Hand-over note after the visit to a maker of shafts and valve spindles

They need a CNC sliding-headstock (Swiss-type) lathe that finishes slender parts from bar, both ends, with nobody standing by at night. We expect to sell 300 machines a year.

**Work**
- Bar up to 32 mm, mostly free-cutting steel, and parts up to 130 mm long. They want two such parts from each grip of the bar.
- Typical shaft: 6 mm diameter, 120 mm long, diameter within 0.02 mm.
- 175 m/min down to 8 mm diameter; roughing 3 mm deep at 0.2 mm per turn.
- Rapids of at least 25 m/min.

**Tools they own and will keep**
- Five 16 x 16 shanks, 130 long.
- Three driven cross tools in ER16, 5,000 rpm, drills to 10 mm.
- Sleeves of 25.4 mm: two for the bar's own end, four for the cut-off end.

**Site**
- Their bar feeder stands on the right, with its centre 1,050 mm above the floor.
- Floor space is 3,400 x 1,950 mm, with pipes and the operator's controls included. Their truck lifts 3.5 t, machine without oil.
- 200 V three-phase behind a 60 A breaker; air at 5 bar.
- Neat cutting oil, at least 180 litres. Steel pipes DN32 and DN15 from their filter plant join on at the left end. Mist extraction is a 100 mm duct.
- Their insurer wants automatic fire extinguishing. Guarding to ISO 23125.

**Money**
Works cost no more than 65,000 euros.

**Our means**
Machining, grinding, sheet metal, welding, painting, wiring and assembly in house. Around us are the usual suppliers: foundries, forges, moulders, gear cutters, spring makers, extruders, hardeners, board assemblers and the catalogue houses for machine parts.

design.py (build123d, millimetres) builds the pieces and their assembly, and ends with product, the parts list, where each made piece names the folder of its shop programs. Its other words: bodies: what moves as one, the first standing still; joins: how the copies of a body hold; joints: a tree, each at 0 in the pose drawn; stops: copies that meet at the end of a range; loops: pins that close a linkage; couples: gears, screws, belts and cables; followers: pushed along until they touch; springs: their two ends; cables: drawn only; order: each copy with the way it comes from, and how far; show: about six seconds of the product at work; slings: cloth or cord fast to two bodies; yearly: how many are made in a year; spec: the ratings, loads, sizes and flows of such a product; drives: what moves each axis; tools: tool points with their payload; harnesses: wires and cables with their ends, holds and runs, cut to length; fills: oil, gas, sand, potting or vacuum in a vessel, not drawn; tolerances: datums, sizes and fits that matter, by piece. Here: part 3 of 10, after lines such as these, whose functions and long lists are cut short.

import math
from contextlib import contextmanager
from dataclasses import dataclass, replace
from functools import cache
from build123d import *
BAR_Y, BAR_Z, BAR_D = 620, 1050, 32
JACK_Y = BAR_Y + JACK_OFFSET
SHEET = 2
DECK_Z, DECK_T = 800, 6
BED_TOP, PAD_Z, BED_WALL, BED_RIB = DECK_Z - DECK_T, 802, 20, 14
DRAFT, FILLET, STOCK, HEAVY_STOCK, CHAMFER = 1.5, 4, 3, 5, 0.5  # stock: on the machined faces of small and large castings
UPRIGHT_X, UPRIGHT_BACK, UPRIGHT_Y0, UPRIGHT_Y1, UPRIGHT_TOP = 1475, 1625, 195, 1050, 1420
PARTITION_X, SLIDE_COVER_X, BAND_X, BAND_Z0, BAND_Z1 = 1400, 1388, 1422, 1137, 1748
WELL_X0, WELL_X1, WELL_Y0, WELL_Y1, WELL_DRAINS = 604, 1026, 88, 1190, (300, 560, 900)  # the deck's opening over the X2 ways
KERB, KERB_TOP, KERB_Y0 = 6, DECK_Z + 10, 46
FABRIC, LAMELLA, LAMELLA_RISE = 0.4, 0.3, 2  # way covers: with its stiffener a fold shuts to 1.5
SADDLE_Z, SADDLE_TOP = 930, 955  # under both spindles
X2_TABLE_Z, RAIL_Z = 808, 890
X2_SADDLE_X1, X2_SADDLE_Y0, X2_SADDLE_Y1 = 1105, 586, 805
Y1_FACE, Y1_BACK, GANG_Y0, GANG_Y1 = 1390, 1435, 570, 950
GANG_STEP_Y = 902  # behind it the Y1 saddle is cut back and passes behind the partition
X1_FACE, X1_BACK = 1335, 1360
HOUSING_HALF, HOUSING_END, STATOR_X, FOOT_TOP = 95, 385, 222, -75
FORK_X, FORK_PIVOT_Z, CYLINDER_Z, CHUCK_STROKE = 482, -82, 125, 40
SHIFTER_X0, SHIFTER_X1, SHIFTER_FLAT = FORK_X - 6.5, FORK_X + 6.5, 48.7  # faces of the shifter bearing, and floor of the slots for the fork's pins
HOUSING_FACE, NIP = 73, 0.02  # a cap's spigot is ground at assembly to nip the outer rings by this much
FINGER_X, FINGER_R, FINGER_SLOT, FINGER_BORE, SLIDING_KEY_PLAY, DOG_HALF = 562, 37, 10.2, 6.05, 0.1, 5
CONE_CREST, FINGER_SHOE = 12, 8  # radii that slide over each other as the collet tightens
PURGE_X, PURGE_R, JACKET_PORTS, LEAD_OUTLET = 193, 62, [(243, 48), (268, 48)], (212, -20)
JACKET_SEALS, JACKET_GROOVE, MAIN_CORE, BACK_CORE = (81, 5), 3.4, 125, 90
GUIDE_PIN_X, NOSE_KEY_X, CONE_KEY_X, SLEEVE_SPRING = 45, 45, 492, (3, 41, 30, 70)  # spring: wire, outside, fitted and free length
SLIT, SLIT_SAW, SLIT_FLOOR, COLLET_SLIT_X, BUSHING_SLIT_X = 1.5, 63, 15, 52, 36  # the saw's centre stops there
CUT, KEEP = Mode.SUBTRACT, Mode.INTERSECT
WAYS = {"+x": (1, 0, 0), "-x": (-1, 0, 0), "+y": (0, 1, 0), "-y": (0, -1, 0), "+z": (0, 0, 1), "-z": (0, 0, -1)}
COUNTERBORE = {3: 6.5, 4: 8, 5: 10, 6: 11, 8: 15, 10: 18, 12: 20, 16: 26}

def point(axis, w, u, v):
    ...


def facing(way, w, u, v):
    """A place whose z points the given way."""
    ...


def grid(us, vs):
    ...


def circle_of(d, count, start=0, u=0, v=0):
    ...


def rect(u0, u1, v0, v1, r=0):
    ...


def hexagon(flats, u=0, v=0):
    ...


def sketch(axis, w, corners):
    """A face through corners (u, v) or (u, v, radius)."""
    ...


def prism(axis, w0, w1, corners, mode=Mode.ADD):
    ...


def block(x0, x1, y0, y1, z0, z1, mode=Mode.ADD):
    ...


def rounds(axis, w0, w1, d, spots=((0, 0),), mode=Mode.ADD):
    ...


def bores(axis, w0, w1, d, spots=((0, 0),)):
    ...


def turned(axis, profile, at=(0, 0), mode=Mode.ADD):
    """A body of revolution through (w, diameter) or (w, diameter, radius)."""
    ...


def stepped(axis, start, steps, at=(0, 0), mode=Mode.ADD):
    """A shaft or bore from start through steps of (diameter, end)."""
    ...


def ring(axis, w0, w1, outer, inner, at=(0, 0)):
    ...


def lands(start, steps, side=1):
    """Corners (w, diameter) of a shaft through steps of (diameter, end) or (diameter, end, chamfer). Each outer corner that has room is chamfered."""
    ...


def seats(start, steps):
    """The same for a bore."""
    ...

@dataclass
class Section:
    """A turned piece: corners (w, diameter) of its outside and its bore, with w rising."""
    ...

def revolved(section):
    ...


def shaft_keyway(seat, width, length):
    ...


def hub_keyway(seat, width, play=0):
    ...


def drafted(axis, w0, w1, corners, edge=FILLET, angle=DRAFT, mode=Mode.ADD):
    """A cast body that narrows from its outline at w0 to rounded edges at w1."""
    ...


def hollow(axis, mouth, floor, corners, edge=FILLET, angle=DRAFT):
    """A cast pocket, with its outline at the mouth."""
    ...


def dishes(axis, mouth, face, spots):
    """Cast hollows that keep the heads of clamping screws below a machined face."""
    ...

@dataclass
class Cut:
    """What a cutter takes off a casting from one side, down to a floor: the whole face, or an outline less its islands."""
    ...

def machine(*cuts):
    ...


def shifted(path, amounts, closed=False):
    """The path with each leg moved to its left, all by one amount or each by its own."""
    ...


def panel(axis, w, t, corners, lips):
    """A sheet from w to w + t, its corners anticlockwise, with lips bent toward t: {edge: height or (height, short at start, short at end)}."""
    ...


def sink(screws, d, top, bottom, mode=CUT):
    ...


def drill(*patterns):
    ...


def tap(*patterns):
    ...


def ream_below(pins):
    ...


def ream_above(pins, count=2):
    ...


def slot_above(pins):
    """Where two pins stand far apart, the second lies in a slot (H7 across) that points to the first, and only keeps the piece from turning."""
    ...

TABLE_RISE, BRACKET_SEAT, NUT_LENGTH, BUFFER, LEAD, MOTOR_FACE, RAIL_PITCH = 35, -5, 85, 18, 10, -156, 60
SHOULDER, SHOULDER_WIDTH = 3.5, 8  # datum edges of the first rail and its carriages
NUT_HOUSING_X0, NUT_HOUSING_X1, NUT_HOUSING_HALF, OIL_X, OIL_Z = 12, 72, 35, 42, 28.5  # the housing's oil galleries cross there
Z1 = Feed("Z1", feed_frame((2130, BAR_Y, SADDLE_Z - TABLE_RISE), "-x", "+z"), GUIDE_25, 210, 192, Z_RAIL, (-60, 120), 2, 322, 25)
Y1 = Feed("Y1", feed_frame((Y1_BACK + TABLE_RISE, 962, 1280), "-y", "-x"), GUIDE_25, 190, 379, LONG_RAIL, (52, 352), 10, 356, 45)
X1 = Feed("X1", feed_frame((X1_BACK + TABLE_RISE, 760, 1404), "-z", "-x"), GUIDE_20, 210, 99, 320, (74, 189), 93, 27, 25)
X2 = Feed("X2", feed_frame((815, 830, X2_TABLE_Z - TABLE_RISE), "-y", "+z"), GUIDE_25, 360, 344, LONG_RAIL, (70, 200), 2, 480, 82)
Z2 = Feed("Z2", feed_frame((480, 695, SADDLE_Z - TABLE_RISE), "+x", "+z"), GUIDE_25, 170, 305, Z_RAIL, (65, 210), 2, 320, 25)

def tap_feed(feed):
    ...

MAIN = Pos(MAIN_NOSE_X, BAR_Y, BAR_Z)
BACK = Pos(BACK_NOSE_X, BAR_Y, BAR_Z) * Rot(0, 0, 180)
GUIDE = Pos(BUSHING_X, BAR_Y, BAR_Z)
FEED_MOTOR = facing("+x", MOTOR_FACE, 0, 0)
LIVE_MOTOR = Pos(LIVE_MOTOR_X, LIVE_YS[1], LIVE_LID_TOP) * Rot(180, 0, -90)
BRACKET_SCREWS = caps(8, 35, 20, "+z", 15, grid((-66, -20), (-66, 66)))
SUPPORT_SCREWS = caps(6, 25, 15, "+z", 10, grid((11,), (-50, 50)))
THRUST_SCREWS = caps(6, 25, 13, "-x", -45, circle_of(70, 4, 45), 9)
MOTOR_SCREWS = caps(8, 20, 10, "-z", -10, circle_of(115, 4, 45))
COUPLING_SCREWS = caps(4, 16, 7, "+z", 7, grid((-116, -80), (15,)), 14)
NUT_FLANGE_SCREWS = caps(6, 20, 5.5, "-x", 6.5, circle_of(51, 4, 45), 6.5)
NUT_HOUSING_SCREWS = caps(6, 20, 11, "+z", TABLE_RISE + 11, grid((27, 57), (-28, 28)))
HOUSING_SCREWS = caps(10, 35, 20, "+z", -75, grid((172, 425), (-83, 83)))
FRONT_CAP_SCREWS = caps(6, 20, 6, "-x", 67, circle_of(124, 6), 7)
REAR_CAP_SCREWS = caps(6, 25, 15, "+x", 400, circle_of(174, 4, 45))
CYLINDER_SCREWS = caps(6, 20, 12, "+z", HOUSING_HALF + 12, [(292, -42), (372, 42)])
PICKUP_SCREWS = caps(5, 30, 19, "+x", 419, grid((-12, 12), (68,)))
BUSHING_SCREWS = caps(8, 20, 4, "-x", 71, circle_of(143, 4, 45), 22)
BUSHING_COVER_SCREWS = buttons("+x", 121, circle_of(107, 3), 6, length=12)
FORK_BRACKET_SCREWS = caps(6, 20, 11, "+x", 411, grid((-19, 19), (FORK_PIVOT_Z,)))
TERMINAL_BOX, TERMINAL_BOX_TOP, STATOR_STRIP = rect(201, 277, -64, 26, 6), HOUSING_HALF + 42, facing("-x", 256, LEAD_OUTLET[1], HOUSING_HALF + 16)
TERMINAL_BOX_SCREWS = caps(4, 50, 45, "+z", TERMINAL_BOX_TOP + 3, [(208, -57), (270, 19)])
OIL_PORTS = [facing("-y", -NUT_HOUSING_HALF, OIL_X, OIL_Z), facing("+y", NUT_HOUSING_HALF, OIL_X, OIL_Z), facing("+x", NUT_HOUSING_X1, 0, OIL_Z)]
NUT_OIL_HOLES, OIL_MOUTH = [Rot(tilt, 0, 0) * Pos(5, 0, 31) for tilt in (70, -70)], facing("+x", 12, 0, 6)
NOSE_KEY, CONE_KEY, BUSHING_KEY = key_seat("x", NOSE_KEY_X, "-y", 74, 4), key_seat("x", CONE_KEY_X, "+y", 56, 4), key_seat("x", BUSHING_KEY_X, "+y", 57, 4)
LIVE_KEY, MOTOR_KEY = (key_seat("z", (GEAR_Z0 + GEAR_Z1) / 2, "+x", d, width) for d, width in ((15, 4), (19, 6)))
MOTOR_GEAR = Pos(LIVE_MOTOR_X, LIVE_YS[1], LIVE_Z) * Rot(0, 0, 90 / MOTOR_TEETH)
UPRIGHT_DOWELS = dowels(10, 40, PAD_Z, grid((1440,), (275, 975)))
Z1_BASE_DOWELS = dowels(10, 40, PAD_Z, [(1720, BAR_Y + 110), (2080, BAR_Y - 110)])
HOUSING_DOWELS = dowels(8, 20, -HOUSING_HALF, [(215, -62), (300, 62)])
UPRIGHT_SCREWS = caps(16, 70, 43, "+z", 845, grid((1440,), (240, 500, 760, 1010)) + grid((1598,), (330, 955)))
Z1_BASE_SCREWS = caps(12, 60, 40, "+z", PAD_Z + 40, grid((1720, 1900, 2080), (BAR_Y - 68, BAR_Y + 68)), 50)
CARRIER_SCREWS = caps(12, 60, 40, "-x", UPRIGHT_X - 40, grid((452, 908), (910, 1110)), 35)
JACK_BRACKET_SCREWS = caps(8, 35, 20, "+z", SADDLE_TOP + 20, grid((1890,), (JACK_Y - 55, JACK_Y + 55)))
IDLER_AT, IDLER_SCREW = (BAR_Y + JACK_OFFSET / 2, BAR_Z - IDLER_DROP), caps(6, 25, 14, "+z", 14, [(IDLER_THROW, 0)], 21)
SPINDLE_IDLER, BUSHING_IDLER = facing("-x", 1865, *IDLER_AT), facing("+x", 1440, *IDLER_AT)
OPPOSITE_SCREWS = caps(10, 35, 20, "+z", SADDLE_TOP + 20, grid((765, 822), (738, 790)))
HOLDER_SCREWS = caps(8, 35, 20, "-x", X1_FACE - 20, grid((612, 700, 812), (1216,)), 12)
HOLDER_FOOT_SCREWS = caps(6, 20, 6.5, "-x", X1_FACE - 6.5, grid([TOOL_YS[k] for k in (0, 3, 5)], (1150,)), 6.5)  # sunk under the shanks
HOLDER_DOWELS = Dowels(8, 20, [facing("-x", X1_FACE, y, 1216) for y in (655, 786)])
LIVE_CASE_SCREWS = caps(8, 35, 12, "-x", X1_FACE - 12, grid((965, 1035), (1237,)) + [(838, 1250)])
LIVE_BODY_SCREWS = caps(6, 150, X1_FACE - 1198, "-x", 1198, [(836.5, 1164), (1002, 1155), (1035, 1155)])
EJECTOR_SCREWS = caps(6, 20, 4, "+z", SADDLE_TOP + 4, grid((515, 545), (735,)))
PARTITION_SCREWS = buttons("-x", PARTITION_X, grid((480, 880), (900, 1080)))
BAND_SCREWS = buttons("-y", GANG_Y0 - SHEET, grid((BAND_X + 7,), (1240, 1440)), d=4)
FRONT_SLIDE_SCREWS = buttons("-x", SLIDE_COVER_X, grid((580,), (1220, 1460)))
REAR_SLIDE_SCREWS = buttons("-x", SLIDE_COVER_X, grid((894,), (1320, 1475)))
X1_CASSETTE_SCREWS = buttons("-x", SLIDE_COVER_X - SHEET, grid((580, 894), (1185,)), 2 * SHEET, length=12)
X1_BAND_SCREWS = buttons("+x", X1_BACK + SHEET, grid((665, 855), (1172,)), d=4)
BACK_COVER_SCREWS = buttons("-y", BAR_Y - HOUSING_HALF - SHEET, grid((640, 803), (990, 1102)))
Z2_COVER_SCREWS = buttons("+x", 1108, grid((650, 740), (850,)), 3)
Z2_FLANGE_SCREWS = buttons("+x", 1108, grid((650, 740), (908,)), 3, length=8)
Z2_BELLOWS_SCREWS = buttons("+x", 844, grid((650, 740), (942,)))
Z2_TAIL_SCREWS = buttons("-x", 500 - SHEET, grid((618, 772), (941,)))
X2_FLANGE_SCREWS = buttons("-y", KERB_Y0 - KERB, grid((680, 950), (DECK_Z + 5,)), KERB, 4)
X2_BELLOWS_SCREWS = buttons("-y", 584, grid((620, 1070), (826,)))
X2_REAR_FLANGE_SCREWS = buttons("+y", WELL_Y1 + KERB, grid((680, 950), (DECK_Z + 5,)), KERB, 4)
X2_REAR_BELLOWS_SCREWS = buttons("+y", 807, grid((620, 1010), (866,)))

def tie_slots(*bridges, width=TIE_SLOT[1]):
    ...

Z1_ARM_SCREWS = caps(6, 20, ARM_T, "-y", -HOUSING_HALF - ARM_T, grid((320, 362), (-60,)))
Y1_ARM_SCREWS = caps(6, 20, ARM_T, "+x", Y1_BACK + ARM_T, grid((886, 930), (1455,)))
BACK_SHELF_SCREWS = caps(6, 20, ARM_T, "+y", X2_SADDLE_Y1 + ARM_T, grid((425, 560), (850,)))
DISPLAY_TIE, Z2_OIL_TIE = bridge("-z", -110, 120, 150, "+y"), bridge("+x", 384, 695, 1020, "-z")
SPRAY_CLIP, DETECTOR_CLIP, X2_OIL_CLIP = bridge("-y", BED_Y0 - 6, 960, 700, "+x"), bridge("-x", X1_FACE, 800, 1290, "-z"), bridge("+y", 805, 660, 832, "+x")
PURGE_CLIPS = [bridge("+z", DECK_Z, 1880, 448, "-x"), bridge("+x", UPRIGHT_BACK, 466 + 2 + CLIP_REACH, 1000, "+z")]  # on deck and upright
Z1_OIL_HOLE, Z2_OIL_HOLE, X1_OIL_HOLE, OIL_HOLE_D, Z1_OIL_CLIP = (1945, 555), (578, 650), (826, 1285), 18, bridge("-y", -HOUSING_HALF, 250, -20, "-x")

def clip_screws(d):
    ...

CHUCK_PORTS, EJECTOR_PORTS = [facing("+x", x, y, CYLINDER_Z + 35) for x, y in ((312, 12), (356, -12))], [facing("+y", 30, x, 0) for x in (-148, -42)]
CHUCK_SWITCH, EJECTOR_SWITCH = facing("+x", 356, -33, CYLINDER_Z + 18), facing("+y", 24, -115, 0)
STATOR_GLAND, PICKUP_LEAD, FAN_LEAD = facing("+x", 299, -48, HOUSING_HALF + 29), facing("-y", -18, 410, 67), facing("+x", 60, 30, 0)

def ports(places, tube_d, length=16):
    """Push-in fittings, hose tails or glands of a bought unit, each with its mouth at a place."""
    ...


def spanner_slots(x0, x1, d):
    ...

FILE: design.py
def make_lock_nut(thread_d, outside, width):
    with BuildPart() as piece:
        ring("x", 0, width, outside, thread_d)
        spanner_slots(0, width, outside)
    return piece.part


def make_ball_nut():
    # Ball nut 25: body 40, flange 62, holes on 51
    with BuildPart() as piece:
        stepped("x", 0, [(62, 12), (40, NUT_LENGTH)])
        block(0, NUT_LENGTH, -32, 32, -24, 24, KEEP)
        bores("x", 0, NUT_LENGTH, 25)
        drill(replace(NUT_FLANGE_SCREWS, sunk=0))
        sink(NUT_FLANGE_SCREWS, 10.4, 6.5, 0)
        with Locations(*NUT_OIL_HOLES):
            Cylinder(2, 6, mode=CUT)
    return piece.part


def make_nut_housing():
    # Its crossed galleries share the slide's oil out to the carriages and the nut
    with BuildPart() as piece:
        block(NUT_HOUSING_X0, NUT_HOUSING_X1, -NUT_HOUSING_HALF, NUT_HOUSING_HALF, -26, TABLE_RISE)
        bores("x", NUT_HOUSING_X0, NUT_HOUSING_X1, 40.05)
        bores("x", OIL_X - 4, NUT_HOUSING_X1, 4.2, [(0, OIL_Z)])
        bores("y", -NUT_HOUSING_HALF, NUT_HOUSING_HALF, 4.2, [(OIL_X, OIL_Z)])
        with Locations(*OIL_PORTS):
            Cylinder(3, 2 * 10, mode=CUT)
        tap(NUT_FLANGE_SCREWS, NUT_HOUSING_SCREWS)
    return piece.part


def make_oil_meter():
    # A stud M6 with two swivel rings, which feed the carriages of its side and the ball nut
    with BuildPart() as piece:
        stepped("z", -6, [(6, 0), (7, 4), (8.5, 10), (7, 11), (8.5, 17)])
        prism("z", 0, 3, hexagon(7.5))
        bores("z", -6, 14, 2)
    return piece.part


BRACKET_BORE = seats(MOTOR_FACE, [(95.04, MOTOR_FACE + 5), (88, -32), (57.04, -2, 0)])
BRACKET_EARS = [Cut(way, floor, islands=[rect(-200, 40, -53, 53)]) for way, floor in (("-z", BRACKET_SEAT), ("+z", 15))]
BRACKET_WINDOW = Cut("+z", 30, rect(-135, -60, -26, 26, 10.5))
BRACKET_CORE = [(MOTOR_FACE - 40, 82), (-35, 82, 6), (-35, 51), (40, 51)]


def motor_bracket_casting():
    x0, x1 = MOTOR_FACE - STOCK - 1, STOCK - 1
    with BuildPart() as casting:
        for side, ear in ((-1, BRACKET_SEAT - STOCK), (1, 15 + STOCK)):
            drafted("z", 0, side * 52, [(x0, -52, 6), (-84, -52, 6), (-84, -80, 8), (x1, -80, 8), (x1, 80, 8), (-84, 80, 8), (-84, 52, 6), (x0, 52, 6)])
            for y0, y1 in ((49.9, 120), (-120, -49.9)):
                hollow("z", side * 60, ear, rect(-200, 40, y0, y1, 8))
        turned("x", BRACKET_CORE, mode=CUT)
    return casting.part


def make_motor_bracket():
    # Seats an FK20 support at one end and the servo's spigot at the other
    with BuildPart() as piece:
        add(motor_bracket_casting())
        machine(Cut("-x", MOTOR_FACE), Cut("+x", -2), *BRACKET_EARS, BRACKET_WINDOW)
        turned("x", BRACKET_BORE, mode=CUT)
        drill(BRACKET_SCREWS)
        tap(THRUST_SCREWS, MOTOR_SCREWS.at(FEED_MOTOR))
    return piece.part


def make_end_support():
    # Seats the floating 6002 bearing; its top is low, for a way cover's pleats
    with BuildPart() as piece:
        block(0, 22, -26, 26, -26, 20)
        block(0, 22, -60, 60, BRACKET_SEAT, 10)
        stepped("x", 0, [(27, 7), (32, 22)], mode=CUT)
        drill(SUPPORT_SCREWS)
    return piece.part


def make_thrust_support():
    with BuildPart() as piece:
        rounds("x", -54, -32, 85)
        block(-54, -32, -34, 34, -34, 34, KEEP)
        rounds("x", -32, 0, 57)
        bores("x", -54, 0, 30.1)
        drill(THRUST_SCREWS)
    return piece.part


def make_coupling():
    with BuildPart() as piece:
        stepped("x", -123, [(44, -103), (36, -93), (44, -73)])
        stepped("x", -123, [(19, -98), (17, -73)], mode=CUT)
        for x0, x1 in ((-123, -107), (-89, -73)):
            block(x0, x1, 0, 23, -0.5, 0.5, CUT)
        sink(COUPLING_SCREWS, COUNTERBORE[4], COUPLING_SCREWS.sunk, 0)
        add([place * make_cap_screw(4, 16) for place in COUPLING_SCREWS.places])  # it comes with its clamp screws
    return piece.part


def make_servo_shaft():
    with BuildPart() as piece:
        rounds("z", -40, 55, 19)
        shaft_keyway(LIVE_MOTOR.inverse() * MOTOR_GEAR * MOTOR_KEY, 6, 14)
    return piece.part


# Upright and slides


UPRIGHT_FOOT, UPRIGHT_WING, UPRIGHT_PARTING = 845, 1568, UPRIGHT_X - SHOULDER - STOCK
PORTAL = rect(476, 886, 916, 1139, 14)
UPRIGHT_CUTS = [Cut("-z", PAD_Z), *Y1.rail_cuts(rect(100, 1150, UPRIGHT_FOOT, 1500, 20)), *Y1.pockets,
                *[Cut("+x", 1580, rect(y0, y1, UPRIGHT_FOOT, 890, 10.5)) for y0, y1 in ((250, 356), (931, 1030))], slot_above(UPRIGHT_DOWELS)]


def upright_casting():
    # A portal over the spindle nose, ribbed behind, with the Y1 rails on its face
    sole, foot, mouth = PAD_Z - HEAVY_STOCK - 3, UPRIGHT_FOOT + HEAVY_STOCK, UPRIGHT_BACK + 1
    with BuildPart() as casting:
        drafted("x", UPRIGHT_PARTING, UPRIGHT_BACK, rect(UPRIGHT_Y0, UPRIGHT_Y1, sole, UPRIGHT_TOP, 12))
        drafted("x", UPRIGHT_PARTING, 1410, rect(UPRIGHT_Y0, UPRIGHT_Y1, sole, foot, 12))
        back = [(290, 750), (290, foot), (380, foot), (380, 1378), (924, 1378), (924, foot), (983, foot), (983, 750), (1150, 750), (1150, 1500), (100, 1500), (100, 750)]
        hollow("x", mouth, UPRIGHT_WING, [(*corner, 10) for corner in back], 5)
        hollow("x", mouth, UPRIGHT_PARTING, PORTAL, 0)
        for y0, y1 in ((402, 556), (574, 730), (748, 903)):
            hollow("x", mouth, 1522, rect(y0, y1, 1160, 1358, 18), 10)
            hollow("x", mouth, 1510, rect(y0, y1, 828, 892, 18), 10)
        for pocket in ((220, 358, 870, 1120), (220, 358, 1140, 1395), (946, 1028, 870, 1180), (402, 456, 935, 1085)):
            hollow("x", mouth, 1510, rect(*pocket, 18), 10)
    return casting.part


def make_upright():
    with BuildPart() as piece:
        add(upright_casting())
        machine(*UPRIGHT_CUTS)
        bores("z", UPRIGHT_TOP - 34, UPRIGHT_TOP, 16, grid((1530,), (380, 860)))  # for eye bolts
        drill(UPRIGHT_SCREWS)
        tap_feed(Y1)
        tap(CARRIER_SCREWS, clip_screws(4).at(PURGE_CLIPS[1]))
        ream_above(UPRIGHT_DOWELS, 1)
    return piece.part


Z1_BASE_CUTS = [Cut("-z", PAD_Z), *Z1.rail_cuts(), *Z1.pockets, slot_above(Z1_BASE_DOWELS)]
RAIL_PARTING = RAIL_Z + SHOULDER + STOCK


def z1_base_casting():
    sole = PAD_Z - HEAVY_STOCK
    with BuildPart() as casting:
        drafted("z", RAIL_PARTING, sole, rect(1627, 2250, BAR_Y - 133, BAR_Y + 133, 12))
        for x0, x1 in ((1648, 1700), (1740, 1880), (1920, 2060)):
            hollow("z", sole, 847, rect(x0, x1, BAR_Y - 112, BAR_Y + 112, 16), 10)
        for y in (BAR_Y - 92, BAR_Y + 92):
            hollow("z", sole, 855, rect(2102, 2228, y - 20, y + 20, 16), 10)
    return casting.part


def make_z1_base():
    with BuildPart() as piece:
        add(z1_base_casting())
        machine(*Z1_BASE_CUTS)
        bores("z", RAIL_Z - 26, RAIL_Z, 12, [(1810, BAR_Y - 62), (1990, BAR_Y + 62)])  # for eye bolts
        drill(Z1_BASE_SCREWS)
        tap_feed(Z1)
        ream_above(Z1_BASE_DOWELS, 1)
    return piece.part


SADDLE_PARTING, Y1_PARTING, X1_PARTING = SADDLE_Z - SHOULDER - STOCK, Y1_FACE - SHOULDER - STOCK, X1_BACK + SHOULDER + STOCK

# Holes by which the flat castings are clamped for milling
CLAMP_HOLE = 7
Z1_CLAMPS, Z2_CLAMPS = [(1915, 530), (1915, 710), (2100, 518), (2100, 726)], [(625, 560), (775, 580), (625, 730), (720, 720)]
Y1_CLAMPS, X1_CLAMPS = [(615, 1275), (615, 1435), (697, 1188), (823, 1188), (924, 1430)], [(618, 1180), (790, 1182), (1010, 1190), (925, 1235)]
CARRIER_CLAMPS = [(488, 965), (488, 1030), (625, 932), (825, 932)]
Y1_STEP = Cut("-x", PARTITION_X + 2 * SHEET, rect(GANG_STEP_Y, 1000, 1100, 1530))


def z1_saddle_casting():
    # Its arm carries the sliding pulley; the notch passes the motor bracket
    y0, y1 = BAR_Y - 134, BAR_Y + 134
    outline = [(1865, y0), (2245, y0), (2245, BAR_Y - 56), (2120, BAR_Y - 56), (2120, BAR_Y + 56), (2245, BAR_Y + 56), (2245, y1), (1915, y1), (1915, 877), (1865, 877)]
    with BuildPart() as casting:
        drafted("z", SADDLE_PARTING, SADDLE_TOP + STOCK, [(*corner, 8) for corner in outline])
        dishes("z", SADDLE_PARTING, SADDLE_Z, Z1_CLAMPS)
        dishes("z", SADDLE_TOP + STOCK, SADDLE_TOP, Z1_CLAMPS)
    return casting.part


def make_z1_saddle():
    with BuildPart() as piece:
        add(z1_saddle_casting())
        machine(Cut("+z", SADDLE_TOP), *Z1.table_cuts)
        bores("z", SADDLE_Z, SADDLE_TOP, CLAMP_HOLE, Z1_CLAMPS)
        drill(Z1.block_screws, Z1.nut_screws)
        tap(HOUSING_SCREWS.at(MAIN), JACK_BRACKET_SCREWS)
        ream_below(HOUSING_DOWELS.at(MAIN))
        bores("z", SADDLE_Z, SADDLE_TOP, OIL_HOLE_D, [Z1_OIL_HOLE])
    return piece.part


def y1_saddle_casting():
    # The notch takes the X1 motor bracket
    y0, y1, middle = GANG_Y0 - STOCK - 1, GANG_Y1, (GANG_Y0 + GANG_Y1) / 2
    outline = [(y0, 1140), (y1, 1140), (y1, 1490), (middle + 49, 1490), (middle + 49, 1401), (middle - 49, 1401), (middle - 49, 1490), (y0, 1490)]
    with BuildPart() as casting:
        drafted("x", Y1_PARTING, Y1_BACK + SHOULDER + STOCK, [(*corner, 8) for corner in outline])
        dishes("x", Y1_PARTING, Y1_FACE, Y1_CLAMPS[:-1])
        dishes("x", Y1_PARTING, Y1_STEP.floor, Y1_CLAMPS[-1:])
        dishes("x", Y1_BACK + SHOULDER + STOCK, Y1_BACK, Y1_CLAMPS)
    return casting.part

def make_y1_saddle():
    with BuildPart() as piece:
        add(y1_saddle_casting())
        machine(Cut("-y", GANG_Y0), *Y1.table_cuts, *X1.rail_cuts(), *X1.pockets, Y1_STEP)
        bores("z", 1464, 1490, 12, grid((1419,), (612, 908)))  # for eye bolts
        bores("x", Y1_FACE, Y1_BACK, CLAMP_HOLE, Y1_CLAMPS)
        drill(Y1.block_screws, Y1.nut_screws)
        tap_feed(X1)
        tap(FRONT_SLIDE_SCREWS, REAR_SLIDE_SCREWS, BAND_SCREWS, X1_CASSETTE_SCREWS)
        tap(Y1_ARM_SCREWS)
    return piece.part


def x1_slide_casting():
    outline = [(595, 1137), (1050, 1137), (1050, 1262), (900, 1375), (816, 1375), (816, 1305), (704, 1305), (704, 1375), (620, 1375), (595, 1262)]
    with BuildPart() as casting:
        drafted("x", X1_PARTING, X1_FACE - STOCK, [(*corner, 8) for corner in outline])
        dishes("x", X1_PARTING, X1_BACK, X1_CLAMPS)
        dishes("x", X1_FACE - STOCK, X1_FACE, X1_CLAMPS)
    return casting.part


def make_x1_slide():
    with BuildPart() as piece:
        add(x1_slide_casting())
        machine(Cut("-x", X1_FACE), *X1.table_cuts)
        bores("x", X1_FACE, X1_BACK, CLAMP_HOLE, X1_CLAMPS)
        drill(X1.block_screws, X1.nut_screws)
        tap(HOLDER_SCREWS, HOLDER_FOOT_SCREWS, LIVE_CASE_SCREWS, LIVE_BODY_SCREWS, X1_BAND_SCREWS)
        bores("x", X1_FACE, X1_BACK, 11, [tuple(X1_CASSETTE_SCREWS.places[1].position)[1:]])  # passes a screw of the cassette
        ream_below(HOLDER_DOWELS)
        bores("x", X1_FACE, X1_BACK, OIL_HOLE_D, [X1_OIL_HOLE])
        tap(clip_screws(4).at(DETECTOR_CLIP))
    return piece.part


KERB_GROOVES = [Cut("-z", KERB_TOP + 2, rect(x - 7, x + 7, X2_SADDLE_Y0 - 20, X2_SADDLE_Y1 + 20)) for x in (WELL_X0 - KERB / 2, WELL_X1 + KERB / 2)]
X2_SADDLE_CUTS = [*X2.table_cuts, *KERB_GROOVES, Cut("+x", X2_SADDLE_X1), Cut("-y", X2_SADDLE_Y0), Cut("+y", X2_SADDLE_Y1), *Z2.rail_cuts(), *Z2.pockets]


def x2_saddle_casting():
    sole, grown = X2_TABLE_Z - SHOULDER - STOCK, HEAVY_STOCK + 1
    with BuildPart() as casting:
        drafted("z", RAIL_PARTING, sole, rect(392, X2_SADDLE_X1 + grown, X2_SADDLE_Y0 - grown, X2_SADDLE_Y1 + grown, 12))
        for x0, x1, y1 in ((508, 598, 785), (676, 768, 785), (786, 844, 730), (862, 954, 785), (1032, 1082, 785)):
            hollow("z", sole, 847, rect(x0, x1, X2_SADDLE_Y0 + BED_WALL, y1, 16), 10)
    return casting.part


def make_x2_saddle():
    with BuildPart() as piece:
        add(x2_saddle_casting())
        machine(*X2_SADDLE_CUTS)
        bores("z", RAIL_Z - 26, RAIL_Z, 12, [(560, 643), (910, 747)])  # for eye bolts
        drill(X2.block_screws, X2.nut_screws)
        tap_feed(Z2)
        tap(Z2_COVER_SCREWS, X2_BELLOWS_SCREWS, X2_REAR_BELLOWS_SCREWS)
        tap(BACK_SHELF_SCREWS, clip_screws(4).at(X2_OIL_CLIP))
    return piece.part


def z2_saddle_casting():
    with BuildPart() as casting:
        drafted("z", SADDLE_PARTING, SADDLE_TOP + STOCK, rect(499 - STOCK, 843 + STOCK, BAR_Y - HOUSING_HALF, 808, 8))
        dishes("z", SADDLE_PARTING, SADDLE_Z, Z2_CLAMPS)
        dishes("z", SADDLE_TOP + STOCK, SADDLE_TOP, Z2_CLAMPS)
    return casting.part


def make_z2_saddle():
    with BuildPart() as piece:
        add(z2_saddle_casting())
        machine(Cut("+z", SADDLE_TOP), Cut("-x", 500), Cut("+x", 842), *Z2.table_cuts)
        bores("z", SADDLE_Z, SADDLE_TOP, CLAMP_HOLE, Z2_CLAMPS)
        drill(Z2.block_screws, Z2.nut_screws)
        tap(HOUSING_SCREWS.at(BACK), OPPOSITE_SCREWS, EJECTOR_SCREWS, Z2_TAIL_SCREWS, Z2_BELLOWS_SCREWS)
        ream_below(HOUSING_DOWELS.at(BACK))
        bores("z", SADDLE_Z, SADDLE_TOP, OIL_HOLE_D, [Z2_OIL_HOLE])
    return piece.part


def make_way_cover_plate():
    with BuildPart() as piece:
        block(1105, 1108, 584, 807, 830, 925)
        drill(Z2_COVER_SCREWS, Z2_FLANGE_SCREWS)
    return piece.part


def bellows(axis, w0, w1, stroke, folds, depth, top, pleats, skirts):
    """Pleated fabric under a steel lamella for each fold. The lamellae still overlap when the stroke draws them out, and their ends are turned down."""
    pitch, crest, (u0, u1, foot) = (w1 - w0) / folds, top - LAMELLA_RISE, skirts
    on, drop = math.copysign(1, pitch), FABRIC * math.hypot(1, 2 * depth / pitch)
    zigzag = [(w0 + k * pitch / 2, crest - depth * (k % 2)) for k in range(2 * folds + 1)]
    prism("x" if axis == "y" else "y", *pleats, zigzag + [(w, z - drop) for w, z in zigzag[::-1]])

    def arch(w, inset):
        outside = [(u0 + inset, foot), (u0 + inset, top - inset), (u1 - inset, top - inset), (u1 - inset, foot)]
        return sketch(axis, w, outside + shifted(outside, -LAMELLA)[::-1]).outer_wire()

    lamella = Solid.make_loft([arch(w0 - on, LAMELLA_RISE), arch(w0 + pitch + on * (stroke / folds + 2), 0)], True)
    add([Pos(point(axis, k * pitch, 0, 0)) * lamella for k in range(folds)])


def make_z2_way_cover():
    # 22 folds: 358 long as drawn, and 33 shut, in the 38 that are left under the saddle
    pleats = X2_SADDLE_Y0 + 4, X2_SADDLE_Y1 - 4
    with BuildPart() as piece:
        bellows("x", 744, 1102, Z2.back, 22, 9, SADDLE_Z - 1.5, pleats, (X2_SADDLE_Y0 - 5, X2_SADDLE_Y1 + 5, 880))
        block(741, 744, *pleats, 916.5, SADDLE_Z)
        prism("y", 625, 780, [(741, SADDLE_Z - 1), (844, SADDLE_Z - 1), (844, SADDLE_TOP - 4), (842, SADDLE_TOP - 4), (842, SADDLE_Z), (741, SADDLE_Z)])  # draw tongue
        drill(Z2_BELLOWS_SCREWS)
        block(1102, 1105, *pleats, 900, 926.5)
        tap(Z2_FLANGE_SCREWS)
    return piece.part


def make_z2_tail_cover():
    # Goes with the saddle, and roofs rails, screw and coupling behind it over the whole stroke
    with BuildPart() as piece:
        panel("z", SADDLE_TOP - 2, -SHEET, rect(32, 500, X2_SADDLE_Y0 + 2, X2_SADDLE_Y1 - 2), {0: 58, 1: 21, 2: 58})
        drill(Z2_TAIL_SCREWS)
    return piece.part


def make_x2_way_cover():
    # 32 folds: 534 long as drawn, and 48 shut, in the 54 that are left under the conveyor; the lamellae reach over the kerbs
    start, pleats = X2_SADDLE_Y0 - SHEET, (WELL_X0 + KERB, WELL_X1 - KERB)
    with BuildPart() as piece:
        bellows("y", start, KERB_Y0 + 4, X2.back, 32, 8, 814, pleats, (WELL_X0 - 10, 1095, DECK_Z + 2))
        block(WELL_X0 - 10, 1095, start, X2_SADDLE_Y0, KERB_TOP + 1, 836)
        block(*pleats, KERB_Y0, KERB_Y0 + 4, DECK_Z + 1, 812)
        drill(X2_BELLOWS_SCREWS)
        tap(X2_FLANGE_SCREWS)
    return piece.part


def make_x2_rear_cover():
    # Spans the X2 motor. 22 folds: 363 long as drawn, 843 at the end of the stroke, and 1,200 if pulled flat
    start, pleats, x0, x1 = X2_SADDLE_Y1 + 18, (WELL_X0 + KERB, WELL_X1 - KERB), WELL_X0 - 10, WELL_X1 + 10
    collar = [(x0 + 1, DECK_Z + 2), (x0 + 1, 857), (x1 - 1, 857), (x1 - 1, DECK_Z + 2)]
    with BuildPart() as piece:
        bellows("y", start, WELL_Y1 - 4, X2.forward, 22, 26, 858, pleats, (x0, x1, DECK_Z + 2))
        prism("y", X2_SADDLE_Y1, start, collar + shifted(collar, -SHEET)[::-1])
        block(*pleats, X2_SADDLE_Y1, X2_SADDLE_Y1 + SHEET, 857, 874)
        block(x0, x0 + 4, X2_SADDLE_Y1, start - 4, 824, 842, CUT)  # the oil tube passes
        block(*pleats, WELL_Y1 - 4, WELL_Y1, DECK_Z + 1, 856)
        drill(X2_REAR_BELLOWS_SCREWS)
        tap(X2_REAR_FLANGE_SCREWS)
    return piece.part


# Spindle units; main and back share their pieces


HOUSING_PARTING = HOUSING_END + STOCK
HOUSING_CORE = [(30, 86), (HOUSING_FACE - STOCK, 94), (203, 94), (203, 146, 6), (HOUSING_PARTING, 153), (HOUSING_PARTING + 40, 146)]
PORT_RELIEFS = [corner for x, _ in JACKET_PORTS for corner in ((x - 8, 159.92), (x - 5, 162), (x + 5, 162), (x + 8, 159.92))]  # the front seal passes the ports' edges untouched
HOUSING_BORE = seats(HOUSING_FACE, [(110, 152, 1), (110.6, 155, 0), (100, 200), (152, STATOR_X), (159.92, HOUSING_END, 2)])
HOUSING_SECTION = Section([(HOUSING_FACE, 139), (HOUSING_FACE + CHAMFER, 140), (152, 140), (152, 154)], HOUSING_BORE[:-2] + PORT_RELIEFS + HOUSING_BORE[-2:])
HOUSING_SIDES = [Cut(way, HOUSING_HALF * sum(WAYS[way])) for way in ("-y", "+y", "-z", "+z")]
HOUSING_FEET = [Cut(side + "y", y, rect(x0, x1, FOOT_TOP, -40, 6.5)) for side, y in (("-", -60), ("+", 60)) for x0, x1 in ((140, 186), (HOUSING_PARTING, 460))]


def spindle_housing_casting():
    half = HOUSING_HALF + 2 * STOCK
    outline = [(-half, -half, 10), (half, -half, 10), (half, half - 27, 10), (half - 27, half, 10), (27 - half, half, 10), (-half, half - 27, 10)]
    clear_of_feet = [(side * y, z, 8) for side in (1, -1) for y, z in ((70, -130), (70, FOOT_TOP + STOCK), (130, FOOT_TOP + STOCK), (130, 130))[::side]]
    with BuildPart() as casting:
        drafted("x", HOUSING_PARTING, 160, outline, angle=1)
        drafted("x", HOUSING_PARTING, 440, outline, angle=1)
        hollow("x", 159, 186, clear_of_feet)
        hollow("x", 441, HOUSING_PARTING + 1, clear_of_feet)
        turned("x", [(HOUSING_FACE - STOCK, 146, FILLET), (186, 150, 6), (186, 164), (190, 164)])
        turned("x", HOUSING_CORE, mode=CUT)
    return casting.part


def make_spindle_housing():
    # Purge air runs through its nose to the front cap; cooling oil goes round the stator's jacket between two ports G1/4
    with BuildPart() as piece:
        add(spindle_housing_casting())
        machine(Cut("-x", HOUSING_FACE), *HOUSING_SIDES, *HOUSING_FEET)
        revolve(sketch("z", 0, [(x, d / 2) for x, d in HOUSING_SECTION.outside] + [(HOUSING_FACE, 77)]), Axis.X, mode=CUT)
        turned("x", HOUSING_SECTION.inside, mode=CUT)
        bores("x", HOUSING_END, 440, 196)
        bores("x", HOUSING_FACE, PURGE_X + 3, 4.5, [(0, PURGE_R)])
        stepped("z", PURGE_R, [(3.5, HOUSING_HALF - 9), (5, HOUSING_HALF)], (PURGE_X, 0), CUT)
        for port in JACKET_PORTS:
            stepped("z", 55, [(9, HOUSING_HALF - 17), (13.16, HOUSING_HALF)], port, CUT)
        bores("z", 65, HOUSING_HALF, 15, [LEAD_OUTLET])
        drill(HOUSING_SCREWS)
        tap(FRONT_CAP_SCREWS, REAR_CAP_SCREWS, CYLINDER_SCREWS, TERMINAL_BOX_SCREWS, BACK_COVER_SCREWS.at(BACK.inverse()))
        ream_above(HOUSING_DOWELS)
        tap(Z1_ARM_SCREWS, clip_screws(4).at(Z1_OIL_CLIP))
    return piece.part


def make_stator(core):
    # End windings, and a jacket with two seal grooves and two oil channels that join underneath
    with BuildPart() as piece:
        turned("x", [(-20, 146, 8), (core + 25, 146, 8)])
        rear, front = JACKET_SEALS
        turned("x", lands(0, [(160, front), (156, front + JACKET_GROOVE), (160, 13), (151, 31), (160, 35), (151, 76), (160, rear), (156, rear + JACKET_GROOVE), (160, core)]))
        turned("x", [(-20, 110), (0, 106), (0, 99), (core, 99), (core, 106), (core + 25, 110)], mode=CUT)
        block(30, 36, -12, 12, -80, -75.5, CUT)
    return piece.part


def make_rotor(core):
    # Laminated core between the cage's end rings
    with BuildPart() as piece:
        revolved(Section(lands(-7, [(92, 0), (98, core), (92, core + 7)]), seats(-7, [(65, core + 7)])))
    return piece.part


def make_terminal_box():
    # Stands over the stator's lead outlet; U, V, W, earth and the thermistor end on its terminal strip
    floor = HOUSING_HALF
    with BuildPart() as piece:
        prism("z", floor, TERMINAL_BOX_TOP, TERMINAL_BOX)
        prism("z", floor, TERMINAL_BOX_TOP, [(204, -49), (216, -49), (216, -61), (274, -61), (274, 11), (262, 11), (262, 23), (204, 23)], CUT)
        block(STATOR_STRIP.position.X, 274, -61, 11, floor + 6, floor + 22)
        stepped("x", 276, [(24, 283), (21, STATOR_GLAND.position.X)], (-48, floor + 29))
        drill(TERMINAL_BOX_SCREWS)
    return piece.part


def make_terminal_lid():
    with BuildPart() as piece:
        prism("z", TERMINAL_BOX_TOP, TERMINAL_BOX_TOP + 3, TERMINAL_BOX)
        block(216, 262, -61, 23, TERMINAL_BOX_TOP - 3, TERMINAL_BOX_TOP)
        block(216, 262, -59, 21, TERMINAL_BOX_TOP - 3, TERMINAL_BOX_TOP, CUT)
        drill(TERMINAL_BOX_SCREWS)
    return piece.part


def make_oil_inlet():
    mouth = OIL_MOUTH.position
    with BuildPart() as piece:
        stepped("z", -6, [(6, 0), (7.5, 10)])
        prism("z", 10, 12, hexagon(6))
        stepped("x", 0, [(6.5, mouth.X)], (0, mouth.Z))
        bores("z", -6, mouth.Z + 1.5, 3)
        stepped("x", 0, [(2, 4), (4, mouth.X)], (0, mouth.Z), CUT)
    return piece.part


def make_push_in_fitting(thread_d, depth, flats, height, tube_d, orifice=None):
    with BuildPart() as piece:
        stepped("z", -depth, [(thread_d, 0), (flats - 1, height - 3), (tube_d + 3, height)])
        prism("z", 0, 6, hexagon(flats))
        stepped("z", -depth, [(orifice or tube_d - 2, 3), (tube_d, height)], mode=CUT)
    return piece.part


SPINDLE_SHAFT = Section(lands(8, [(72, 28, 1), (69.5, 32), (74.03, 58), (82, 75), (69.4, 77), (70.01, 153), (67, 157), (70, 175, 1.25), (67, 215), (65.06, 388), (59.4, 390),
                                  (60.01, 418), (57, 422), (60, 438, 1.25), (56, 571), (53.5, 575), (56, 595, 1)]),
                        seats(8, [(56, 137), (56.6, 140), (48, 595)]))
FINGER_WINDOW = rect(548, 570, -FINGER_SLOT / 2, FINGER_SLOT / 2, 3.2)


def make_spindle_shaft():
    # Nose M72 x 1.5; seats for two 7014, the rotor and one N1012
    with BuildPart() as piece:
        revolved(SPINDLE_SHAFT)
        prism("z", -30, 30, FINGER_WINDOW, CUT)
        bores("y", 26, 38, 5.98, [(GUIDE_PIN_X, 0)])
        shaft_keyway(NOSE_KEY, 4, 16)
        shaft_keyway(CONE_KEY, 4, 16)
    return piece.part


FRONT_CAP = Section([(60, 134), *lands(63, [(140, HOUSING_FACE - NIP, 0), (109.96, 75, 0.3)])], seats(60, [(82.6, 64, 0), (88, 67), (82.6, 71, 0), (100, 75)]))


def make_front_cap():
    # Its spigot clamps the outer rings; its slot leads the purge air in behind the labyrinth
    with BuildPart() as piece:
        revolved(FRONT_CAP)
        prism("x", 71, 75, rect(-2.5, 2.5, 44, PURGE_R + 2.5, 2.5), CUT)
        drill(FRONT_CAP_SCREWS)
    return piece.part


REAR_CAP = Section(lands(375, [(159.88, HOUSING_END, 1), (188, 400), (106.9, 407)]), seats(375, [(65.7, 385), (84, 388), (94.98, 407)]))


def make_rear_cap():
    # Seats the rear bearing (M6) behind a gap seal; the shaft grows freely in its rollers
    with BuildPart() as piece:
        revolved(REAR_CAP)
        drill(REAR_CAP_SCREWS)
        tap(PICKUP_SCREWS, FORK_BRACKET_SCREWS)
    return piece.part


BEARING_COVER = Section(lands(400, [(112, 409.6)]), seats(400, [(107, 407), (70.5, 409.6, 0)]))


def make_bearing_cover():
    # Shuts the rear bearing in; hub and face of the encoder wheel make a labyrinth with it
    with BuildPart() as piece:
        revolved(BEARING_COVER)
    return piece.part


def make_fork_bracket():
    # Carries the fork's pivot
    with BuildPart() as piece:
        half = [(400, 27), (411, 27), (411, 10, 3.2), (FORK_X + 10, 10)]
        prism("z", FORK_PIVOT_Z - 10, FORK_PIVOT_Z + 10, half + [(x, -y, *r) for x, y, *r in half[::-1]])
        bores("y", -10, 10, 10.05, [(FORK_X, FORK_PIVOT_Z)])
        drill(FORK_BRACKET_SCREWS)
    return piece.part


INNER_SPACER = Section(lands(0, [(80, 40)]), seats(0, [(70.05, 40)]))
OUTER_SPACER = Section(lands(0, [(109.9, 40)]), seats(0, [(100, 40)]))


def make_inner_spacer():
    # Ground with the outer spacer to set the preload
    with BuildPart() as piece:
        revolved(INNER_SPACER)
    return piece.part


def make_outer_spacer():
    with BuildPart() as piece:
        revolved(OUTER_SPACER)
    return piece.part


def make_encoder_wheel():
    with BuildPart() as piece:
        stepped("x", 0, [(70, 4), (76, 14)])
        bores("x", 0, 14, 60.02)
    return piece.part


def make_encoder_pickup():
    with BuildPart() as piece:
        prism("y", -18, 18, [(400, 58), (410.5, 58), (410.5, 38.3), (419, 38.3), (419, 76), (400, 76)])
        drill(PICKUP_SCREWS)
    return piece.part


CAP_NUT = Section([(0, 64), (8, 80), (30.5, 80), (31, 79)], seats(0, [(42.2, 6, 0), (57, 8, 0), (72.6, 11), (72, 31, 0)]))


def make_cap_nut():
    # Locks against the spindle's end and stops the collet
    with BuildPart() as piece:
        revolved(CAP_NUT)
        for side in (-1, 1):
            block(0, 22, side * 38.5, side * 41, -15, 15, CUT)  # spanner flats
    return piece.part


FLINGER_RING = Section([(32, 92), (36, 100), (57.5, 100), (58, 99)], seats(32, [(74, 58)]))


def make_flinger_ring():
    with BuildPart() as piece:
        revolved(FLINGER_RING)
        hub_keyway(NOSE_KEY, 4)
    return piece.part


def slits(end):
    """Three saw cuts from the front, each running out in the saw's arc."""
    for k in range(3):
        extrude(Rot(120 * k, 0, 0) * sketch("y", 0, rect(-SLIT_SAW, end + SLIT_SAW / 2, SLIT_FLOOR, SLIT_FLOOR + SLIT_SAW, SLIT_SAW / 2)), amount=SLIT / 2, both=True, mode=CUT)


COLLET = Section([(0, 41), (0.5, 42), (6, 42), (6, 52), (9, 52), (28, 41.96), (28, 40), (70, 40), *lands(70, [(41.96, 94)])], seats(0, [(BAR_D - 0.04, 28), (35, 94)]))


def make_collet():
    # Dead-length collet: body 42, head 52, 15 degrees a side; its neck is the spring
    # It is spread after slitting so that it springs open, but is drawn closed on the bar
    with BuildPart() as piece:
        revolved(COLLET)
        slits(COLLET_SLIT_X)
    return piece.part


CHUCK_SLEEVE = Section(lands(9, [(55.96, 135)]), [(9, 52.04), (28, 42), (121, 42), (121, 42.6), (124, 42.6), *seats(124, [(35, 135)])])


def make_chuck_sleeve():
    with BuildPart() as piece:
        revolved(CHUCK_SLEEVE)
        block(130, 135, -DOG_HALF - 0.05, DOG_HALF + 0.05, -28, 28, CUT)  # for the push tube's dogs
        prism("y", 25.5, 28, rect(GUIDE_PIN_X - 8, 145, -3.1, 3.1, 3.1), CUT)  # for the guide pin
    return piece.part


def make_sleeve_spring():
    # 190 N: it opens the chuck
    wire, outside, fitted, _ = SLEEVE_SPRING
    with BuildPart() as piece:
        ring("z", 0, fitted, outside, outside - 2 * wire)
    return piece.part


PUSH_TUBE = Section(lands(131, [(47.92, FINGER_X - 6)]), seats(131, [(40, 160), (39, FINGER_X - 6, 0)]))


def make_push_tube():
    with BuildPart() as piece:
        revolved(PUSH_TUBE)
        for side in (-1, 1):
            block(131, 135, side * DOG_HALF, side * 24, -24, 24, CUT)
    return piece.part


EJECTOR_BUSH = Section(lands(136, [(40.04, 160, 1)]), seats(136, [(16.1, 160, 1.5)]))


def make_ejector_bush():
    # Carries the ejector rod in the back spindle's push tube, and keeps cutting oil from running down the bore
    with BuildPart() as piece:
        revolved(EJECTOR_BUSH)
    return piece.part


CHUCK_CONE = Section([*lands(468, [(65, SHIFTER_X0 - 2.65), (62, SHIFTER_X0), (65.01, SHIFTER_X1, 0)]), (SHIFTER_X1, 70), (519, 70, CONE_CREST), (529, 62.4), (534, 62.4)], seats(468, [(56.06, 534)]))


def make_chuck_cone():
    # Slides on its key under the fingers, which then rest on its land
    with BuildPart() as piece:
        revolved(CHUCK_CONE)
        hub_keyway(CONE_KEY, 4, SLIDING_KEY_PLAY)
    return piece.part


SHIFTER_RING = Section(lands(472, [(110, 495)]), seats(472, [(84, SHIFTER_X0), (90, SHIFTER_X1, 0), (93.5, SHIFTER_X1 + 3.15), (90, 495)]))


def make_shifter_ring():
    # Stands still on the fork's pins, and shifts the turning cone through a ball bearing
    with BuildPart() as piece:
        revolved(SHIFTER_RING)
        for side in (-1, 1):
            block(FORK_X - 5.05, FORK_X + 5.05, side * SHIFTER_FLAT, side * 56, -40, 40, CUT)
    return piece.part


def make_chuck_finger():
    # Drawn about its pin; the heel pushes the tube, and the tail outweighs the arm so that the collet opens at any speed
    arm = [(-14, 12, 20), (-53, 3, 2), (-53, -0.5, 1), (-50.5, -2, FINGER_SHOE), (-44, -2, 2), (-40, 0, 4), (-14, -1, 8)]
    heel = [(-6, -7, 4), (-6, -17, 1), (3, -17, 2), (7, -4, 3)]
    tail = [(7, 10.5, 3.2), (15, 10.5, 3.2), (19, 6.5, 2), (37, 6.5, 2), (37, 21, 3), (3, 21, 8)]
    with BuildPart() as piece:
        prism("y", -5, 5, arm + heel + tail)
        bores("y", -5, 5, FINGER_BORE)
    return piece.part


FINGER_HOLDER = Section(lands(552, [(92, 575)]), seats(552, [(56.06, 575)]))


def make_finger_holder():
    with BuildPart() as piece:
        revolved(FINGER_HOLDER)
        block(552, 571, -FINGER_SLOT / 2, FINGER_SLOT / 2, -46, 46, CUT)
        for y, z in grid((-1, 1), (-1, 1)):
            block(552, 575, y * 20, y * 46, z * 31, z * 46, CUT)  # flats to start the pins' holes
        bores("y", -46, 46, 5.98, grid((FINGER_X,), (-FINGER_R, FINGER_R)))
        bores("y", 20, 46, 6, [(FINGER_X, 0)])
    return piece.part


ADJUSTING_NUT = Section(lands(575, [(84, 595)]), seats(575, [(56, 595)]))


def make_adjusting_nut():
    # Sets the grip, and is locked by a set screw
    with BuildPart() as piece:
        revolved(ADJUSTING_NUT)
        bores("x", 585, 595, 6.6, circle_of(71, 4, 45))  # for a pin spanner
        bores("y", -42, -20, 6, [(585, 0)])
    return piece.part


def fork_blank():
    with BuildPart() as blank:
        rounds("x", -8, 8, 144)
        prism("x", -8, 8, rect(-20, 20, FORK_PIVOT_Z - 10, -50, 3))
        prism("x", -8, 8, rect(-6, 6, 50, CYLINDER_Z + 14))
        bores("x", -8, 8, 120)
        fillet([edge for edge in blank.edges().filter_by(Axis.X) if 65 < abs(edge.center().Z) < 75], 10)
    return blank.part


def make_chuck_fork():
    with BuildPart() as piece:
        add(fork_blank())
        block(-8, 8, -10.1, 10.1, FORK_PIVOT_Z - 10, FORK_PIVOT_Z + 14, CUT)
        prism("y", -6, 6, rect(-4.05, 4.05, CYLINDER_Z - 7, CYLINDER_Z + 24, 4), CUT)
        bores("y", -72, 72, 9.98, [(0, 0), (0, FORK_PIVOT_Z)])
    return piece.part


def make_chuck_cylinder():
    with BuildPart() as piece:
        prism("x", 280, HOUSING_END, rect(-30, 30, HOUSING_HALF, CYLINDER_Z + 30, 5))
        block(280, HOUSING_END, -50, 50, HOUSING_HALF, HOUSING_HALF + 12)
        bores("x", 295, HOUSING_END, 16.1, [(0, CYLINDER_Z)])
        bores("x", 295, 345, 50, [(0, CYLINDER_Z)])
        drill(CYLINDER_SCREWS)
        ports(CHUCK_PORTS, 6)
        block(305, CHUCK_SWITCH.position.X, -36, -30, CYLINDER_Z + 14, CYLINDER_Z + 22)  # end switches
    return piece.part


def make_chuck_rod():
    with BuildPart() as piece:
        stepped("x", 335, [(49.9, 345), (16, FORK_X - 22)], (0, CYLINDER_Z))
        block(FORK_X - 26, FORK_X + 10, -13, 13, CYLINDER_Z - 9, CYLINDER_Z + 9)
        block(FORK_X - 14, FORK_X + 10, -6.2, 6.2, CYLINDER_Z - 9, CYLINDER_Z + 9, CUT)
        rounds("y", -13, 13, 8, [(FORK_X, CYLINDER_Z)])
    return piece.part


def make_ejector_bracket():
    with BuildPart() as piece:
        panel("z", SADDLE_TOP, 4, [(380, 590), (420, 590), (420, 720, 10), (558, 720), (558, 750), (380, 750)], {5: 120})
        bores("x", 380, 384, 22.3, [(BAR_Y, BAR_Z)])
        drill(EJECTOR_SCREWS)
        tie_slots(Z2_OIL_TIE)
    return piece.part


def make_ejector_cylinder():
    # ISO 6432, nose M22 x 1.5
    with BuildPart() as piece:
        stepped("x", -170, [(30, 0), (22, 22)])
        stepped("x", -150, [(25, -40), (10.1, 22)], mode=CUT)
        ports(EJECTOR_PORTS, 4)
        block(-136, -110, 14, EJECTOR_SWITCH.position.Y, -4, 4)  # end switch
    return piece.part


def make_ejector_piston():
    # Rod end M10 x 1.25 with its lock nut
    with BuildPart() as piece:
        stepped("x", -150, [(24.9, -140), (10, 50)])
        prism("x", 29, 34, hexagon(17))
    return piece.part


EJECTOR_ROD, EJECTOR_SOCKET = Section(lands(12, [(16, 490)])), 22
EJECTOR_HEAD = Section(lands(474, [(8, 487, 0.8), (6.2, 490), (30, 510, 1)]))


def make_ejector_rod():
    with BuildPart() as piece:
        revolved(EJECTOR_ROD)
        bores("x", 12, 12 + EJECTOR_SOCKET, 10)
        bores("x", 490 - EJECTOR_SOCKET, 490, 8)
    return piece.part


def make_ejector_head():
    # Changed to suit the work
    with BuildPart() as piece:
        revolved(EJECTOR_HEAD)
    return piece.part


# Guide bushing and its drive


CARRIER_BORE, CARRIER_FLOOR, JACK_SEAT = 120, 1440, 42.03
BELT_ROOM = Cut("+x", CARRIER_FLOOR, rect(545, 875, 968, 1120, 30))


def bushing_carrier_casting():
    # The belt runs in its back
    back = UPRIGHT_X + STOCK
    with BuildPart() as casting:
        drafted("x", PARTITION_X - STOCK, back, rect(430, 930, 885, 1135, 14))
        hollow("x", back, CARRIER_FLOOR + STOCK, rect(548, 872, 971, 1117, 30))
        for pocket in ((450, 526, 935, 1060), (470, 530, 1076, 1117), (548, 700, 905, 953), (718, 858, 905, 953)):
            hollow("x", back, 1424, rect(*pocket, 16), 10)
        hollow("x", back, PARTITION_X - STOCK, rect(BAR_Y - 58, BAR_Y + 58, BAR_Z - 58, BAR_Z + 58, 57), 0)
        dishes("x", PARTITION_X - STOCK, PARTITION_X + SHEET, CARRIER_CLAMPS)
    return casting.part


def make_bushing_carrier():
    # It has no dowels: it is tapped true to the main spindle, then tightened
    with BuildPart() as piece:
        add(bushing_carrier_casting())
        seat = rect(BAR_Y - 80, BAR_Y + 80, BAR_Z - 80, BAR_Z + 80, 80)
        machine(Cut("+x", UPRIGHT_X), BELT_ROOM, Cut("-x", PARTITION_X), Cut("-x", PARTITION_X + SHEET, islands=[seat]))
        bores("x", PARTITION_X, CARRIER_FLOOR, CARRIER_BORE, [(BAR_Y, BAR_Z)])
        # The jackshaft's seat is open to the front, under the partition: a drift backs the shaft while its tail bearing is pressed on
        stepped("x", PARTITION_X, [(36, 1416), (JACK_SEAT, CARRIER_FLOOR)], (JACK_Y, BAR_Z), CUT)
        bores("x", PARTITION_X, CARRIER_FLOOR, CLAMP_HOLE, CARRIER_CLAMPS)
        drill(CARRIER_SCREWS)
        tap(BUSHING_SCREWS.at(GUIDE), PARTITION_SCREWS, IDLER_SCREW.at(BUSHING_IDLER))
    return piece.part


BUSHING_LABYRINTH = [(66.5, 12, 0), (74, 17), (66.5, 23, 0), (76, 28), (66.5, 40, 0)]  # a drained groove, then the purge air's
BUSHING_HOUSING = Section([(3, 74), (50, 126), (63, 126), *lands(63, [(160, 75), (CARRIER_BORE - 0.04, 115, 1)])], seats(3, [*BUSHING_LABYRINTH, (86, 42), (95, 115)]))
BUSHING_AIR_R, BUSHING_AIR_END = 53.5, 42.5
BUSHING_AIR_PORT = facing("+x", 115, -BUSHING_AIR_R, 0)
BUSHING_DRILLINGS = [((28, -36.2, 0), (1, -1.2, 0), 3, 23), ((11, 0, -41.5), (0.5, 0, 0.9), 4, 7)]  # air and drain: mouth, way, diameter and depth


def make_bushing_housing():
    # Purge air comes through its wall from the dry side and leaves by the nose; oil that gets past the first land drains underneath
    with BuildPart() as piece:
        revolved(BUSHING_HOUSING)
        stepped("x", BUSHING_AIR_END, [(4.2, 107), (5, 115)], (-BUSHING_AIR_R, 0), CUT)
        for mouth, way, d, depth in BUSHING_DRILLINGS:
            with Locations(Plane(mouth, z_dir=way).offset((depth - d) / 2)):
                Cylinder(d / 2, depth + d, mode=CUT)
        drill(BUSHING_SCREWS)
        tap(BUSHING_COVER_SCREWS)
    return piece.part


BUSHING_COVER = Section(lands(113, [(94.9, 115 + NIP), (119, 121)]), seats(113, [(86, 116), (77, 121)]))
BUSHING_COVER_NOTCH = Cut("-y", 5.5 - BUSHING_AIR_R, rect(100, 135, -5.5, 5.5))


def make_bushing_cover():
    # Its spigot clamps the outer rings; the notch passes the purge fitting
    with BuildPart() as piece:
        revolved(BUSHING_COVER)
        machine(BUSHING_COVER_NOTCH)
        drill(BUSHING_COVER_SCREWS)
    return piece.part


BUSHING_SLEEVE = Section(lands(2, [(66, 42), (59.4, 44), (60.01, 111), (57, 115), (60, 129, 1.2), (57.02, 149)]), [(2, 49), (14, 42), (62, 42), (62, 48), (148.5, 48), (149, 49)])
